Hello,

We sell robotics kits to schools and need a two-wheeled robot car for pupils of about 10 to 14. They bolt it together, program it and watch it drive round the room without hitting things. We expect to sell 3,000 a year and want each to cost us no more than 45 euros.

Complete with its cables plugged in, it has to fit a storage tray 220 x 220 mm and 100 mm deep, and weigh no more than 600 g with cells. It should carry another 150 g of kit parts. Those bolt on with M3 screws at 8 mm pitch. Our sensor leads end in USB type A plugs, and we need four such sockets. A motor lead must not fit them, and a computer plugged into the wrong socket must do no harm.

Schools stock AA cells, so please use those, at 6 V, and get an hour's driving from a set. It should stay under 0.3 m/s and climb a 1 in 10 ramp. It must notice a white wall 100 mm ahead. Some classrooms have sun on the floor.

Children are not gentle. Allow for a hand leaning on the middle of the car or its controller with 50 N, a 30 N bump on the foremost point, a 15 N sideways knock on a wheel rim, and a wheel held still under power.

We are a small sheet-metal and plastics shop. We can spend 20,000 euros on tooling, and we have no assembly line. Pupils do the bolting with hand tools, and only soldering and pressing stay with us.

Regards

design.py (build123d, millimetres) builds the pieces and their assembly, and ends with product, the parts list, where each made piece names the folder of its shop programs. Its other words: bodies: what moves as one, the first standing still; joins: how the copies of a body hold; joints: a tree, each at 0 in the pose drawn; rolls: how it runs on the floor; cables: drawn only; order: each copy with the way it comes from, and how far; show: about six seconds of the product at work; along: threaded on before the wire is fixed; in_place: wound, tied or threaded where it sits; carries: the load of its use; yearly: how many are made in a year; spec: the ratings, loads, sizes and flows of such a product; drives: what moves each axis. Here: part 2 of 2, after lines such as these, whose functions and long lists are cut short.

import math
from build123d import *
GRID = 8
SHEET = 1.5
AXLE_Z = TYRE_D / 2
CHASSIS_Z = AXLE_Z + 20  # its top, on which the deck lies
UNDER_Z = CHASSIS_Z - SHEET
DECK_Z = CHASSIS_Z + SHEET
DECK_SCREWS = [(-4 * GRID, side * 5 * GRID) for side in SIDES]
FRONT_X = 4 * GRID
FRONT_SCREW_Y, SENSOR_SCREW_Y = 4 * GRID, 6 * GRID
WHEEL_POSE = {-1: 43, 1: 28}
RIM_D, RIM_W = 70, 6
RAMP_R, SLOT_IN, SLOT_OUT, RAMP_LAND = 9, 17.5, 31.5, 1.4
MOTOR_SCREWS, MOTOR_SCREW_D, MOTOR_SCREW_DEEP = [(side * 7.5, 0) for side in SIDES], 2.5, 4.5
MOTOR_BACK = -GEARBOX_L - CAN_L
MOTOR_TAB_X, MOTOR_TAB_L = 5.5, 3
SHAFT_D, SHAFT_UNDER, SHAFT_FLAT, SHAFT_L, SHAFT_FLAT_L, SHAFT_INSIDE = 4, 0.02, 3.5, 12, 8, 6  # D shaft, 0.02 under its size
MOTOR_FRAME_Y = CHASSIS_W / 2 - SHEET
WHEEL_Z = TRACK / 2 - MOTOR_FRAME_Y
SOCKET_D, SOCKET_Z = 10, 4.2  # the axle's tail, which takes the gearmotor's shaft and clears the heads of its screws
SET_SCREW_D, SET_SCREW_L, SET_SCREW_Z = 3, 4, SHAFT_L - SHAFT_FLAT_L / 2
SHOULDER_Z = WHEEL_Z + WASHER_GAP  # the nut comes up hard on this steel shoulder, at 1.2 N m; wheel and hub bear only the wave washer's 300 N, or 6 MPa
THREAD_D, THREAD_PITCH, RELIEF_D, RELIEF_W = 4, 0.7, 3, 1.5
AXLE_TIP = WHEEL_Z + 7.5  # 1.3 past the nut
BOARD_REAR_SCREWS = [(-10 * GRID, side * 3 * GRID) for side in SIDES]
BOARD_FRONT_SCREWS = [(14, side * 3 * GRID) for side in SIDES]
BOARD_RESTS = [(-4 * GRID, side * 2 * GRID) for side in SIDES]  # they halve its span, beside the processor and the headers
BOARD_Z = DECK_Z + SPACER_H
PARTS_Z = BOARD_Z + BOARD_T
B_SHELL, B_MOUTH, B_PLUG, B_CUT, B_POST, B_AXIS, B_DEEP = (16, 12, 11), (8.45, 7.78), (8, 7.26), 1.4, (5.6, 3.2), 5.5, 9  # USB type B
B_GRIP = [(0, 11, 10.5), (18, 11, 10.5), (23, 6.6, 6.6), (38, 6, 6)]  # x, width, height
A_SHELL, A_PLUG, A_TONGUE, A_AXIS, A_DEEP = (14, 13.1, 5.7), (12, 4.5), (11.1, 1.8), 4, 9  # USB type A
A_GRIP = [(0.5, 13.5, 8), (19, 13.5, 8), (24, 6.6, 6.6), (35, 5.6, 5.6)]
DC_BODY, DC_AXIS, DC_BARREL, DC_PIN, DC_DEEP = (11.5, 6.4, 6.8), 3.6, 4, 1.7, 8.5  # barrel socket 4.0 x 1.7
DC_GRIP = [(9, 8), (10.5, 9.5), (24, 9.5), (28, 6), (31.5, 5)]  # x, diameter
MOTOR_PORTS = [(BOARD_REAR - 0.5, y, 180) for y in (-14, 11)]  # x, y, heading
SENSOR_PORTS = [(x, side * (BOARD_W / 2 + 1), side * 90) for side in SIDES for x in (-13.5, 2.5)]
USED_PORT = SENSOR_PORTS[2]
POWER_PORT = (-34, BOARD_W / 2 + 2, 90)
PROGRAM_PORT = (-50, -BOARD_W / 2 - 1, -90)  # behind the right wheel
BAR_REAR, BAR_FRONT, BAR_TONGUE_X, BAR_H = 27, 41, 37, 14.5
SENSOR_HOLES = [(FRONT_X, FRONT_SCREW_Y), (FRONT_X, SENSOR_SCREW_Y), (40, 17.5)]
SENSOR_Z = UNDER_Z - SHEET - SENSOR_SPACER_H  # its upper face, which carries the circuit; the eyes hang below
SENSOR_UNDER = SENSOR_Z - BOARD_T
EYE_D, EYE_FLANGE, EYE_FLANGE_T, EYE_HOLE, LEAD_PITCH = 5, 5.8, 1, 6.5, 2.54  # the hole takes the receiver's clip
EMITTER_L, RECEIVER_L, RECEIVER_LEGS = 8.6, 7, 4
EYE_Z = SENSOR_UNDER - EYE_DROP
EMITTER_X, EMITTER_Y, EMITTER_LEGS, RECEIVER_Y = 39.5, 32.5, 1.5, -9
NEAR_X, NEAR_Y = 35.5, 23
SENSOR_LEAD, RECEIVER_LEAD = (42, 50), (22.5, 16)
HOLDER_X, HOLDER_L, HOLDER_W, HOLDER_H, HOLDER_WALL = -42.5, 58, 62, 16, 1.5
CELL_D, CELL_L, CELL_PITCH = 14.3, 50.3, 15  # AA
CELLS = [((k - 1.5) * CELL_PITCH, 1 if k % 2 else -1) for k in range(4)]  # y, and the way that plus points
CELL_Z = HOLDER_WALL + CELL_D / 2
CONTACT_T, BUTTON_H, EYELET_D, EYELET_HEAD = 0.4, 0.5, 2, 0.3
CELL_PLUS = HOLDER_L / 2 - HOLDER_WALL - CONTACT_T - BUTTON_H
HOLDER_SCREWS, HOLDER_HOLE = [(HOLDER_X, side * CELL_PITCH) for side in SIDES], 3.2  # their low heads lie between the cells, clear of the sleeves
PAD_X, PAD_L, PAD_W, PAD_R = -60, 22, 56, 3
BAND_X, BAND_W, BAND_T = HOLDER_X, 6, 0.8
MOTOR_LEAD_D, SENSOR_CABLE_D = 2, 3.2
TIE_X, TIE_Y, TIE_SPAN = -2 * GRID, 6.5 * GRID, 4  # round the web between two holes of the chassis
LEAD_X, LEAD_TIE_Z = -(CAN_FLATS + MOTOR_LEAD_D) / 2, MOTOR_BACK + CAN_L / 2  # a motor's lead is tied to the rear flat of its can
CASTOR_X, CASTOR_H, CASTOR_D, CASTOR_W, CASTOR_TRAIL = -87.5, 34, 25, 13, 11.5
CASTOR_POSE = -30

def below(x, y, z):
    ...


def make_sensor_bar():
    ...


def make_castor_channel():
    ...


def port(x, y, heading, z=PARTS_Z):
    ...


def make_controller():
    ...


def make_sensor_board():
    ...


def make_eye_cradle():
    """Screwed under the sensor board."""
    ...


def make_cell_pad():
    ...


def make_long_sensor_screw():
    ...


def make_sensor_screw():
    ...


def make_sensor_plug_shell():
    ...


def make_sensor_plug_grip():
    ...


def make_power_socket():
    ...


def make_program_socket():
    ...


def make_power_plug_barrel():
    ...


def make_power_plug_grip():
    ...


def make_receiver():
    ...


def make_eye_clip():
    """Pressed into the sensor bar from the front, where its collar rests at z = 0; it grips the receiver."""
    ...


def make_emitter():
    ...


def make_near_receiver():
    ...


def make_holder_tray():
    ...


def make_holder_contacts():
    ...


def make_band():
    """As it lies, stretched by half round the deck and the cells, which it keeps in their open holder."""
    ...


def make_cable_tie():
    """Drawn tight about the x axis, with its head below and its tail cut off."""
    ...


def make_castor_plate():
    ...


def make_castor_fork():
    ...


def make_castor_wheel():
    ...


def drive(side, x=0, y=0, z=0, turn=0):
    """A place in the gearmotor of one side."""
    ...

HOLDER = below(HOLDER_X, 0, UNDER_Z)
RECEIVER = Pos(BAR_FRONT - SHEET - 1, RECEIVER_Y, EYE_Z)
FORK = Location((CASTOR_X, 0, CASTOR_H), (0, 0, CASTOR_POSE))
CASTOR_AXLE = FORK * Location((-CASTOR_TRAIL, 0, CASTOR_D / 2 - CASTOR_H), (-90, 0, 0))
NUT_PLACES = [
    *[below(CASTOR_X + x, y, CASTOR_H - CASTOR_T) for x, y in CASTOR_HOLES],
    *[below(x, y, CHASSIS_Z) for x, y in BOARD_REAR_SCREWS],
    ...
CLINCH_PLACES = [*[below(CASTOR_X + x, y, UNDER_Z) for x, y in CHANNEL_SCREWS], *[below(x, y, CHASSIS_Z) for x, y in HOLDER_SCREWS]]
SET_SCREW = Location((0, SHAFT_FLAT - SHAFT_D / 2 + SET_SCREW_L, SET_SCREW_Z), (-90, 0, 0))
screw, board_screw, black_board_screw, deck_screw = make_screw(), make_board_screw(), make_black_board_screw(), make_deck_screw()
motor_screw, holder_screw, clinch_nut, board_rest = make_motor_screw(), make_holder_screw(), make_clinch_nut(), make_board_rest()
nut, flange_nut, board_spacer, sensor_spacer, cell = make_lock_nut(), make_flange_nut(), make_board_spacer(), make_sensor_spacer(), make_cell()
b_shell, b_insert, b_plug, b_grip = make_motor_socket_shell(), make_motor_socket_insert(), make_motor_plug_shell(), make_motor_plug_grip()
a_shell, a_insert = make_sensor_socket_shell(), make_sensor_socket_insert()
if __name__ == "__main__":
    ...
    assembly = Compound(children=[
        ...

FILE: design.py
        Pos(FRONT_X, FRONT_SCREW_Y, DECK_Z) * make_long_sensor_screw(),  # Long sensor screw-1
        Pos(FRONT_X, SENSOR_SCREW_Y, CHASSIS_Z) * make_sensor_screw(),  # Sensor screw-1
        *[Pos(x, y, PARTS_Z) * board_screw for x, y in BOARD_REAR_SCREWS],  # Board screw
        *[Pos(x, y, PARTS_Z) * black_board_screw for x, y in BOARD_FRONT_SCREWS],  # Black board screw
        *[place * nut for place in NUT_PLACES],  # Lock nut
        *[place * clinch_nut for place in CLINCH_PLACES],  # Clinch nut
        *[below(x, y, UNDER_Z) * flange_nut for x, y in DECK_SCREWS + BOARD_FRONT_SCREWS],  # Flange nut
        *[Pos(x, y, DECK_Z) * board_spacer for x, y in BOARD_REAR_SCREWS + BOARD_FRONT_SCREWS],  # Board spacer
        *[Pos(x, y, DECK_Z) * board_rest for x, y in BOARD_RESTS],  # Board rest
        Pos(0, 0, BOARD_Z) * make_controller(),  # Controller-1
        *[port(*p) * b_shell for p in MOTOR_PORTS],  # Motor socket shell
        *[port(*p) * b_insert for p in MOTOR_PORTS],  # Motor socket insert
        *[port(*p) * b_plug for p in MOTOR_PORTS],  # Motor plug shell
        *[port(*p) * b_grip for p in MOTOR_PORTS],  # Motor plug grip
        *[port(*p) * a_shell for p in SENSOR_PORTS],  # Sensor socket shell
        *[port(*p) * a_insert for p in SENSOR_PORTS],  # Sensor socket insert
        port(*USED_PORT) * make_sensor_plug_shell(),  # Sensor plug shell-1
        port(*USED_PORT) * make_sensor_plug_grip(),  # Sensor plug grip-1
        port(*POWER_PORT) * make_power_socket(),  # Power socket-1
        port(*POWER_PORT) * make_power_plug_barrel(),  # Power plug barrel-1
        port(*POWER_PORT) * make_power_plug_grip(),  # Power plug grip-1
        port(*PROGRAM_PORT) * make_program_socket(),  # Program socket-1
        Pos(0, 0, UNDER_Z) * make_sensor_bar(),  # Sensor bar-1
        *[Pos(x, y, SENSOR_Z) * sensor_spacer for x, y in SENSOR_HOLES[:2]],  # Sensor spacer
        Pos(0, 0, SENSOR_UNDER) * make_sensor_board(),  # Sensor board-1
        Pos(0, 0, SENSOR_UNDER) * make_eye_cradle(),  # Eye cradle-1
        Pos(EMITTER_X, EMITTER_Y, EYE_Z) * make_emitter(),  # Emitter-1
        Pos(NEAR_X, NEAR_Y, EYE_Z) * make_near_receiver(),  # Near receiver-1
        RECEIVER * make_receiver(),  # Receiver-1
        Location((BAR_FRONT, RECEIVER_Y, EYE_Z), (0, 90, 0)) * make_eye_clip(),  # Eye clip-1
        Pos(PAD_X, 0, UNDER_Z) * make_cell_pad(),  # Cell pad-1
        HOLDER * make_holder_tray(),  # Holder tray-1
        HOLDER * make_holder_contacts(),  # Holder contacts-1
        *[below(x, y, UNDER_Z - HOLDER_WALL) * holder_screw for x, y in HOLDER_SCREWS],  # Holder screw
        *[HOLDER * Location((way * (CELL_PLUS - CELL_L), y, CELL_Z), (0, way * 90, 0)) * cell for y, way in CELLS],  # Cell
        Pos(BAND_X, 0, 0) * make_band(),  # Band-1
        Pos(TIE_X, TIE_Y, UNDER_Z + (SHEET + SENSOR_CABLE_D) / 2) * make_cable_tie(),  # Cable tie-1
        Pos(CASTOR_X, 0, CASTOR_H) * make_castor_channel(),  # Castor channel-1
        Pos(CASTOR_X, 0, CASTOR_H) * make_castor_plate(),  # Castor plate-1
        FORK * make_castor_fork(),  # Castor fork-1
        CASTOR_AXLE * make_castor_wheel(),  # Castor wheel-1
    ])


def made(folder, material, finish):
    return {"folder": folder, "material": material, "finish": finish}


def bought(name, material, finish, grams, **more):
    return {"bought": name, "material": material, "finish": finish, "grams": grams, **more}


def thread(male, d, pitch, length):
    return [{"male": male, "d": d, "pitch": pitch, "from": [0, 0, 0], "to": [0, 0, -length if male else length]}]


def copies(name, *numbers):
    return [f"{name}-{n}" for n in numbers]


def put(names, way, travel):
    return {"put": names, "from": way, "travel": travel}


def lead(d, finish, start, points, end):
    """A cable on the frame: it leaves along start, runs through the points and arrives along end."""
    ways = [start, *[list((Vector(b) - Vector(a)).normalized() + (Vector(c) - Vector(b)).normalized()) for a, b, c in zip(points, points[1:], points[2:])], end]
    return {"d": d, "finish": finish, "through": [["frame", list(point), way] for point, way in zip(points, ways)]}


def at(place, x=0, y=0, z=0):
    return tuple((place * Pos(x, y, z)).position)


def on_motor(side, x, z, up=0):
    """A point at the robot's x, at z along one gearmotor, and up from its axis."""
    return (x, side * (MOTOR_FRAME_Y + z), AXLE_Z + up)


def motor_entry(side):
    """The last of a motor's lead: past the cells, and inward along the can's rear flat, under the tie."""
    return [on_motor(side, x, z, up) for x, z, up in ((-29, -25, 7), (-17, -19, 1), (LEAD_X - 0.6, LEAD_TIE_Z + 6, 0), (LEAD_X, LEAD_TIE_Z, 0), (LEAD_X, MOTOR_BACK + 3, 0))]


def motor_cores(side):
    """Behind the can the lead's two cores part, and run to the motor's terminals."""
    ways = {"red pvc": [(LEAD_X, 3, 0.4), (LEAD_X, -1, 0.4), (-MOTOR_TAB_X, -MOTOR_TAB_L, 0.4)], "black pvc": [(LEAD_X, 3, -0.4), (LEAD_X, -2, -0.6), (-4, -6.5, -1), (2, -6.5, -0.6), (MOTOR_TAB_X, -MOTOR_TAB_L, -0.4)]}
    return [lead(0.7, finish, [0, -side, 0], [on_motor(side, x, MOTOR_BACK + z, up) for x, z, up in points], [1, side * (finish == "black pvc"), 0]) for finish, points in ways.items()]


def gearmotor_steps(side, n, name):
    out, back = [0, side, 0], [0, -side, 0]
    return [
        {"group": f"{name} gearmotor", "steps": [{"put": [f"Motor-{n}", f"Motor shaft-{n}"]}, put([f"Capacitor-{n}"], ABOVE, 12), {"put": [f"Lead tie-{n}"], "in_place": "tied"}]},
        {"put": [f"@{name} gearmotor"], "path": [[0, -side * (SHAFT_L + 1), 0], [0, 0, -50]]},
        put(copies("Motor screw", 2 * n - 1, 2 * n), out, 16),
        put([f"Axle-{n}"], out, 10),
        put([f"Set screw-{n}"], list((drive(side, turn=WHEEL_POSE[side]) * SET_SCREW).z_axis.direction), 6),
    ]


def wheel_steps(side, n, name):
    out = [0, side, 0]
    return [
        put([f"Hub-{n}"], out, 30),
        {"group": f"{name} wheel", "steps": [{"put": [f"Wheel-{n}"]}, put([f"Tyre-{n}"], out, 12)]},
        put([f"@{name} wheel"], out, 24),
        put([f"Wave washer-{n}"], out, 18),
        put([f"Axle nut-{n}"], out, 18),
        put([f"Nut cap-{n}"], out, 12),
    ]


DRIVES = [(-1, 1, "right"), (1, 2, "left")]
ABOVE, BELOW = [0, 0, 1], [0, 0, -1]
CORE_D, CABLE_FORK, LEAD_FORK = 0.9, (39.5, 51, 59), (-76, 32, 45)  # where the sensor's cable and the battery's lead part into cores
MOTOR = "gear motor 20 mm (GM20-130 type), metal spur gears 140:1, 6 V, 58 rpm, 0.1 N m rated, 0.5 N m and 0.9 A at stall, 4 mm D shaft"
PHOTODIODE = "infrared photodiode 5 mm, daylight filter"
B_SOCKET, B_CABLE_PLUG = "USB type B socket, right angle, through-hole, 1.5 A", "USB type B plug, moulded on a two-core lead, 1.5 A"
A_SOCKET, A_CABLE_PLUG = "USB type A socket, right angle, through-hole, 1.5 A", "USB type A plug, moulded on a three-core cable, 1.5 A"
DC_PLUG = "DC barrel plug 4.0 x 1.7, on a two-core lead, 2 A"
CELL_HOLDER = "battery holder 4 x AA, 58 x 62 x 16, two fixing holes, leads, 6 V, 2 A"
TIE = "black nylon cable tie, 2.5 wide, 80 N, drawn tight"
CASTOR = "swivel castor, top plate 31 x 38, 25 x 13 polypropylene wheel, 10 kg"

product = {
    "name": "Two-wheeled educational robot car",
    "yearly": 3000,
    "pieces": {
        "Chassis": made("chassis", "aluminium 5052-H32", "black paint"),
        "Deck": made("deck", "aluminium 5052-H32", "white paint"),
        "Sensor bar": made("sensor_bar", "aluminium 5052-H32", "black paint"),
        "Castor channel": made("castor_channel", "aluminium 5052-H32", "black paint"),
        "Wheel": made("wheel", "ABS", "white plastic"),
        "Tyre": made("tyre", "rubber NR", "#3a3936 rubber"),
        "Hub": made("hub", "acetal (POM)", "black plastic"),
        "Axle": {**made("axle", "free-cutting steel 11SMnPb30", "zinc steel"), "threads": [
            {"male": True, "d": THREAD_D, "pitch": THREAD_PITCH, "from": [0, 0, AXLE_TIP], "to": [0, 0, SHOULDER_Z + RELIEF_W]},
            {"male": False, "d": SET_SCREW_D, "pitch": 0.5, "from": [0, SOCKET_D / 2, SET_SCREW_Z], "to": [0, SHAFT_D / 2, SET_SCREW_Z]}]},
        "Eye cradle": made("eye_cradle", "ABS", "black plastic"),
        "Controller": made("controller", "FR4", "black"),
        "Sensor board": made("sensor_board", "FR4", "blue"),
        "Cell pad": made("cell_pad", "foam", "black foam"),
        "Motor": bought(MOTOR, "steel", "zinc steel", 42, threads=[{"male": False, "d": MOTOR_SCREW_D, "pitch": 0.45, "from": [x, y, 0], "to": [x, y, -MOTOR_SCREW_DEEP]} for x, y in MOTOR_SCREWS]),
        "Motor shaft": bought(MOTOR, "steel", "steel", 1.7),
        "Capacitor": bought("ceramic disc capacitor 100 nF 50 V", "ceramic", "#c8862a plastic", 0.1),
        "Motor screw": {"bought": "ISO7045 M2.5x5"},
        "Set screw": {"bought": "ISO4026 M3x4"},
        "Wave washer": {"bought": "DIN137 M5", "finish": "zinc steel"},
        "Holder screw": bought("button head screw M3 x 4, hexagon socket, nylon", "pa6", "black plastic", 0.06, threads=thread(True, 3, 0.5, 4)),
        "Clinch nut": {"bought": "CLINCH M3"},
        "Screw": {"bought": "ISO7045 M3x8"},
        "Board screw": {"bought": "ISO7045 M3x12"},
        "Black board screw": {"bought": "ISO7045 M3x14", "finish": "blackened steel"},
        **{name: bought(f"pan head screw with collar DIN 967 M3 x {length}", "steel", "zinc steel", grams, threads=thread(True, 3, 0.5, length))
           for name, length, grams in (("Deck screw", 8, 0.9), ("Bar screw", 10, 1), ("Sensor screw", 12, 1.1), ("Long sensor screw", 16, 1.3))},
        "Lock nut": {"bought": "ISO10511 M3"},
        "Flange nut": bought("serrated flange nut M3, class 8, zinc plated", "steel", "zinc steel", 0.7, threads=thread(False, 3, 0.5, 3.7)),
        "Axle nut": bought("nylon-insert flange lock nut M4, zinc plated", "steel", "zinc steel", 1.4, threads=thread(False, THREAD_D, THREAD_PITCH, 4)),
        "Nut cap": bought("push-on cap for a hexagon nut M4, 7 across flats, polypropylene", "PP", "black plastic", 0.25),
        "Board spacer": bought("round spacer M3 x 4, bore 3.2, outside 6, nylon", "pa6", "black plastic", 0.09),
        "Board rest": bought("snap-in circuit board rest, 4 high, for a 3.5 hole in 1.5 sheet, nylon", "pa6", "black plastic", 0.1),
        "Sensor spacer": bought("round spacer M3 x 2, bore 3.2, outside 6, nylon", "pa6", "black plastic", 0.05),
        "Motor socket shell": bought(B_SOCKET, "brass, nickel-plated", "nickel", 1.7),
        "Motor socket insert": bought(B_SOCKET, "pbt", "white plastic", 1.8),
        "Motor plug shell": bought(B_CABLE_PLUG, "steel, nickel-plated", "nickel", 1.3),
        "Motor plug grip": bought(B_CABLE_PLUG, "pvc", "#2e2b2b plastic", 4),
        "Sensor socket shell": bought(A_SOCKET, "brass, nickel-plated", "nickel", 1.1),
        "Sensor socket insert": bought(A_SOCKET, "pbt", "#f2efdc plastic", 0.8),
        "Sensor plug shell": bought(A_CABLE_PLUG, "steel, nickel-plated", "nickel", 1.3),
        "Sensor plug grip": bought(A_CABLE_PLUG, "pvc", "#d9d9d6 plastic", 3.7),
        "Power socket": bought("DC barrel socket 4.0 x 1.7, for boards, 2 A", "pbt", "black plastic", 0.7),
        "Program socket": bought("USB type C socket, right angle, 16 contacts, four through-hole shell legs", "brass, nickel-plated", "nickel", 0.8),
        "Power plug barrel": bought(DC_PLUG, "brass, nickel-plated", "nickel", 1.5),
        "Power plug grip": bought(DC_PLUG, "pvc", "black plastic", 1.7),
        "Emitter": bought("infrared LED 5 mm, 940 nm, 50 mA", "epoxy", "clear", 0.3),
        "Receiver": bought(PHOTODIODE, "epoxy", "black plastic", 0.3),
        "Near receiver": bought(PHOTODIODE, "epoxy", "black plastic", 0.3),
        "Eye clip": bought("LED clip 5 mm, for a 6.5 hole in 1.5 sheet, nylon", "pa6", "black plastic", 0.06),
        "Holder tray": bought(CELL_HOLDER, "PP", "black plastic", 11),
        "Holder contacts": bought(CELL_HOLDER, "spring steel, nickel plated", "nickel", 3, flexible=True),
        "Cell": {"bought": "CELL AA", "grams": 23},  # alkaline LR6
        "Band": bought("rubber band size 62, 127 round, 6 x 0.8", "rubber", "#ecdcb4 rubber", 0.6),
        "Lead tie": bought(TIE, "pa6", "black plastic", 0.25),
        "Cable tie": bought(TIE, "pa6", "black plastic", 0.13),
        "Castor plate": bought(CASTOR, "zinc steel", "zinc steel", 13),
        "Castor fork": bought(CASTOR, "zinc steel", "zinc steel", 11),
        "Castor wheel": bought(CASTOR, "PP", "dark grey plastic", 5),
    },
    "bodies": {
        "frame": ["Chassis-1"],
        **{f"{name} wheel": [f"{piece}-{n}" for piece in ("Wheel", "Tyre", "Hub", "Axle", "Set screw", "Wave washer", "Axle nut", "Nut cap", "Motor shaft")] for _, n, name in DRIVES},
        "castor fork": ["Castor fork-1"],
        "castor wheel": ["Castor wheel-1"],
    },
    "joins": [
        *[[f"{a}-{n}", f"{b}-{n}", how] for n in (1, 2) for a, b, how in (("Tyre", "Wheel", "press"), ("Nut cap", "Axle nut", "press"), ("Capacitor", "Motor", "solder"), ("Lead tie", "Motor", "tie"))],
        *[[f"Clinch nut-{n}", sheet, "press"] for n, sheet in enumerate(("Castor channel-1", "Castor channel-1", "Deck-1", "Deck-1"), 1)],
        *[[rest, "Deck-1", "snap"] for rest in copies("Board rest", 1, 2)],
        *[[socket, "Controller-1", "solder"] for socket in (*copies("Motor socket shell", 1, 2), *copies("Sensor socket shell", 1, 2, 3, 4), "Power socket-1", "Program socket-1")],
        # The plugs are held by their sockets' springs, and pull out by hand
        *[[f"Motor plug shell-{n}", f"Motor socket insert-{n}", "press"] for n in (1, 2)],
        ["Sensor plug shell-1", "Sensor socket shell-3", "press"],
        ["Power plug barrel-1", "Power socket-1", "press"],
        ["Emitter-1", "Sensor board-1", "solder"],
        ["Near receiver-1", "Sensor board-1", "solder"],
        ["Eye clip-1", "Sensor bar-1", "press"],
        ["Receiver-1", "Eye clip-1", "press"],
        ["Cell pad-1", "Deck-1", "glue"],  # by the foam's own adhesive back
        ["Cable tie-1", "Chassis-1", "tie"],
        # The band is a closed ring that holds by its stretch, with no knot
        ["Band-1", "Deck-1", "tie"],
        ["Band-1", "Holder tray-1", "tie"],
    ],
    "joints": [
        *[{"name": f"{name} wheel", "type": "hinge", "on": "frame", "moves": f"{name} wheel", "at": at(drive(side), z=WHEEL_Z), "axis": [0, 1, 0]} for side, _, name in DRIVES],
        {"name": "castor swivel", "type": "hinge", "on": "frame", "moves": "castor fork", "at": [CASTOR_X, 0, CASTOR_H], "axis": [0, 0, 1]},
        {"name": "castor wheel", "type": "hinge", "on": "castor fork", "moves": "castor wheel", "at": at(CASTOR_AXLE), "axis": tuple(CASTOR_AXLE.z_axis.direction)},
    ],
    # The bridge holds each motor to 0.56 A: 6.4 mN m/A x (0.56 - 0.05 A) x 140 x 0.66 gives 0.3 N m, of which 0.27 is counted on. Unloaded, the wheels run at 58 rpm, or 0.23 m/s.
    "drives": [{"joint": f"{name} wheel", "by": [f"Motor-{n}", f"Motor shaft-{n}"], "rated": 0.09, "peak": 0.27, "speed": 350} for _, n, name in DRIVES],
    "rolls": {"along": [1, 0, 0], "wheels": [["right wheel", "Tyre-1"], ["left wheel", "Tyre-2"], ["castor wheel", "Castor wheel-1"]]},
    # Rails:
    #   6 V, 1.4 A at most: four AA cells, by the battery lead and the barrel plug, through a 2 A resettable fuse and two MOSFETs back to back, which also block wrong polarity.
    #     The slide switch works their gates, and cuts the drives and the logic alike; the robot has no other stop button.
    #     With cells run down to 4.8 V and 1.4 ohms, both motors starting leave 3.4 V and reversing 2.9 V; the bridge works from 2.7 V.
    #   5 V, 0.15 A: step-up converter and regulator on the controller, from 2 V up, for the processor, the serial bridge, the lamps and the four sensor sockets.
    # Right and left motor, 0.2 A running and 0.56 A at most: the two channels of the H-bridge, which chops at that current, each with a 0.25 A resettable fuse that opens
    #   if its wheel stays held; contacts 2 and 3 of the two type B sockets; the black leads. A computer's 5 V on contact 1 of either socket puts the bridge to sleep.
    # Obstacle sensor, 5 V and 50 mA: third type A socket, by the pale cable. No brakes, no encoders.
    # Programming: the type C socket, to the serial bridge, with 5.1 kilohms from each CC contact to ground. The computer's 5 V is only sensed; the cells power the robot.
    "cables": [
        lead(MOTOR_LEAD_D, "black pvc", [-1, 0, 0], [at(port(*MOTOR_PORTS[0]), B_GRIP[-1][0], 0, B_AXIS), (-132, -14, 66), (-137, -19, 57), (-139, -22, 47), (-138, -14, 40), (-132, -2, 41), (-123, 1, 43), (-115.5, -12, 46), (-107, -26, 48), (-86, -33, 49), (-60, -34, 50), (BAND_X, -34, 50), *motor_entry(-1)], [0, 1, 0]),
        lead(MOTOR_LEAD_D, "black pvc", [-1, 0, 0], [at(port(*MOTOR_PORTS[1]), B_GRIP[-1][0], 0, B_AXIS), (-129, 11, 63), (-128, 9, 54), (-131, 1, 49), (-139, 1, 49), (-142, 9, 50), (-136, 15, 50), (-122, 14, 50), (-109, 22, 50), (-86, 32, 50), (-60, 34, 50), (BAND_X, 34, 50), *motor_entry(1)], [0, -1, 0]),
        *motor_cores(-1),
        *motor_cores(1),
        lead(SENSOR_CABLE_D, "#ecece6 pvc", [0, 1, 0], [at(port(*USED_PORT), A_GRIP[-1][0], 0, A_AXIS), (-20, 75, 73), (-31, 76, 82), (-43, 76, 87), (-53, 73, 83), (-57, 68, 74), (-52, 62, 65), (-42, 55, 60.8), (-29, TIE_Y, 59.3), (TIE_X, TIE_Y, CHASSIS_Z + SENSOR_CABLE_D / 2), (0, TIE_Y, 59.2), (20, 53, 60.5), (31, 53, 62), CABLE_FORK], [1, 0, -1]),
        *[lead(CORE_D, finish, [1, 0, -1], [at(Pos(CABLE_FORK), y=-k * CORE_D), (SENSOR_LEAD[0], SENSOR_LEAD[1] - k * LEAD_PITCH, SENSOR_Z)], BELOW) for k, finish in ((-1, "red pvc"), (0, "white pvc"), (1, "black pvc"))],
        lead(2, "black pvc", [0, 1, 0], [at(port(*POWER_PORT), DC_GRIP[-1][0], 0, DC_AXIS), (-35, 70, 63), (-39, 68, 54), (-45, 57, 51), (-53, 46, 47), (-66, 41, 45), LEAD_FORK], [0, -1, 0]),
        *[lead(CORE_D, finish, [0, -1, 0], [at(Pos(LEAD_FORK), z=up * CORE_D / 2), (LEAD_FORK[0], 5 - y, LEAD_FORK[2] + up * CORE_D), at(HOLDER, -HOLDER_L / 2 - EYELET_HEAD, y, CELL_Z)], [1, 0, 0]) for y, up, finish in ((CELLS[0][0], 1, "red pvc"), (CELLS[-1][0], -1, "black pvc"))],
        *[lead(CORE_D, finish, [-1, 0, 0], [at(RECEIVER, -RECEIVER_LEGS, side * LEAD_PITCH / 2), *[(RECEIVER_LEAD[0] + side * LEAD_PITCH / 2, y, z) for y, z in ((-2, 45), (9, 44), (RECEIVER_LEAD[1], SENSOR_UNDER))]], ABOVE) for side, finish in ((1, "red pvc"), (-1, "black pvc"))],
    ],
    "order": [
        {"put": ["Chassis-1"]},
        *[step for entry in DRIVES for step in gearmotor_steps(*entry)],
        {"group": "castor", "steps": [
            {"put": ["Castor channel-1"]},
            put(copies("Clinch nut", 1, 2), BELOW, 4),
            put(["Castor plate-1", "Castor fork-1", "Castor wheel-1"], BELOW, 10),
            put(copies("Lock nut", 1, 3), [0, -1, 0], 10),
            put(copies("Lock nut", 2, 4), [0, 1, 0], 10),
            put(copies("Screw", 1, 2, 3, 4), ABOVE, 34)]},
        {"group": "deck", "steps": [{"put": ["Deck-1"]}, put(copies("Clinch nut", 3, 4), BELOW, 4), put(copies("Board rest", 1, 2), ABOVE, 6)]},
        put(["@deck"], ABOVE, 10),
        put(copies("Deck screw", 3, 4), ABOVE, 12),
        put(copies("Flange nut", 1, 2), BELOW, 8),
        put(["@castor"], BELOW, 10),
        put(copies("Deck screw", 1, 2), ABOVE, 12),
        {"group": "sensor bar", "steps": [{"put": ["Sensor bar-1"]}, put(["Eye clip-1"], [1, 0, 0], 6), put(["Receiver-1"], [-1, 0, 0], 12)]},
        put(["@sensor bar"], BELOW, 20),
        put(["Bar screw-1", "Long sensor screw-1", "Sensor screw-1"], ABOVE, 19),
        put(["Lock nut-7"], BELOW, 8),
        put(copies("Sensor spacer", 1, 2), BELOW, 12),
        {"group": "sensor", "steps": [{"put": ["Sensor board-1"]}, put(["Emitter-1", "Near receiver-1"], BELOW, 6)]},
        put(["@sensor"], BELOW, 20),
        put(["Eye cradle-1"], BELOW, 12),
        put(copies("Lock nut", 8, 9), BELOW, 8),
        put(["Cell pad-1"], BELOW, 10),
        put(["Holder tray-1", "Holder contacts-1"], BELOW, 14),
        put(copies("Holder screw", 1, 2), BELOW, 20),
        put(copies("Cell", 1, 2, 3, 4), BELOW, 18),
        {"put": ["Band-1"], "in_place": "wound"},  # stretched and slipped on over the tail and the castor
        put(copies("Board spacer", 1, 2, 3, 4), ABOVE, 8),
        {"group": "controller", "steps": [
            {"put": ["Controller-1"]},
            *[put([f"Motor socket shell-{n}", f"Motor socket insert-{n}"], ABOVE, 6) for n in (1, 2)],
            *[put([f"Sensor socket shell-{n}", f"Sensor socket insert-{n}"], ABOVE, 6) for n in (1, 2, 3, 4)],
            put(["Power socket-1"], ABOVE, 6),
            put(["Program socket-1"], ABOVE, 6)]},
        put(["@controller"], ABOVE, 10),
        put([*copies("Board screw", 1, 2), *copies("Black board screw", 1, 2)], ABOVE, 26),
        put([*copies("Lock nut", 5, 6), *copies("Flange nut", 3, 4)], BELOW, 50),
        *[step for entry in DRIVES for step in wheel_steps(*entry)],
        *[put([f"Motor plug shell-{n}", f"Motor plug grip-{n}"], [-1, 0, 0], 14) for n in (1, 2)],
        put(["Sensor plug shell-1", "Sensor plug grip-1"], [0, 1, 0], 12),
        {"put": ["Cable tie-1"], "in_place": "tied"},
        put(["Power plug barrel-1", "Power plug grip-1"], [0, 1, 0], 12),
    ],
    "show": [
        {"light": True, "seconds": 0.5},
        {"move": {"roll": 30, "castor swivel": -CASTOR_POSE}, "seconds": 0.4},
        {"move": {"roll": 300}, "seconds": 1.6},
        {"move": {"roll": 250, "castor swivel": 180 - CASTOR_POSE}, "seconds": 0.8},
        {"move": {"roll": 100}, "seconds": 1},
        {"move": {"roll": 150, "castor swivel": 360 - CASTOR_POSE}, "seconds": 0.8},
        {"move": {"roll": 280}, "seconds": 1},
    ],
    "carries": [{"on": ["Deck-1"], "newtons": 1.5}],
    "spec": {
        "grams": 500,  # an estimate, with cells
        "volts": 6,
        "loads": [  # a hand that leans on the deck or on the controller, a bump on the emitter, a knock on a wheel's rim, a wheel that is held
            {"on": "Deck-1", "newtons": 50, "way": BELOW, "at": [DECK_SCREWS[0][0], -GRID / 2, DECK_Z]},
            {"on": "Controller-1", "newtons": 50, "way": BELOW, "at": [DECK_SCREWS[0][0], -GRID / 2, PARTS_Z]},
            {"on": "Emitter-1", "newtons": 30, "way": [-1, 0, 0], "at": [EMITTER_X + EMITTER_L, EMITTER_Y, EYE_Z]},
            {"on": "Wheel-1", "newtons": 15, "way": [0, 1, 0], "at": at(drive(-1), 0, -SLOT_OUT - 2, WHEEL_Z + RIM_W / 2)},
            *[{"joint": f"{name} wheel", "newton_metres": 0.3} for _, _, name in DRIVES],
        ],
    },
}
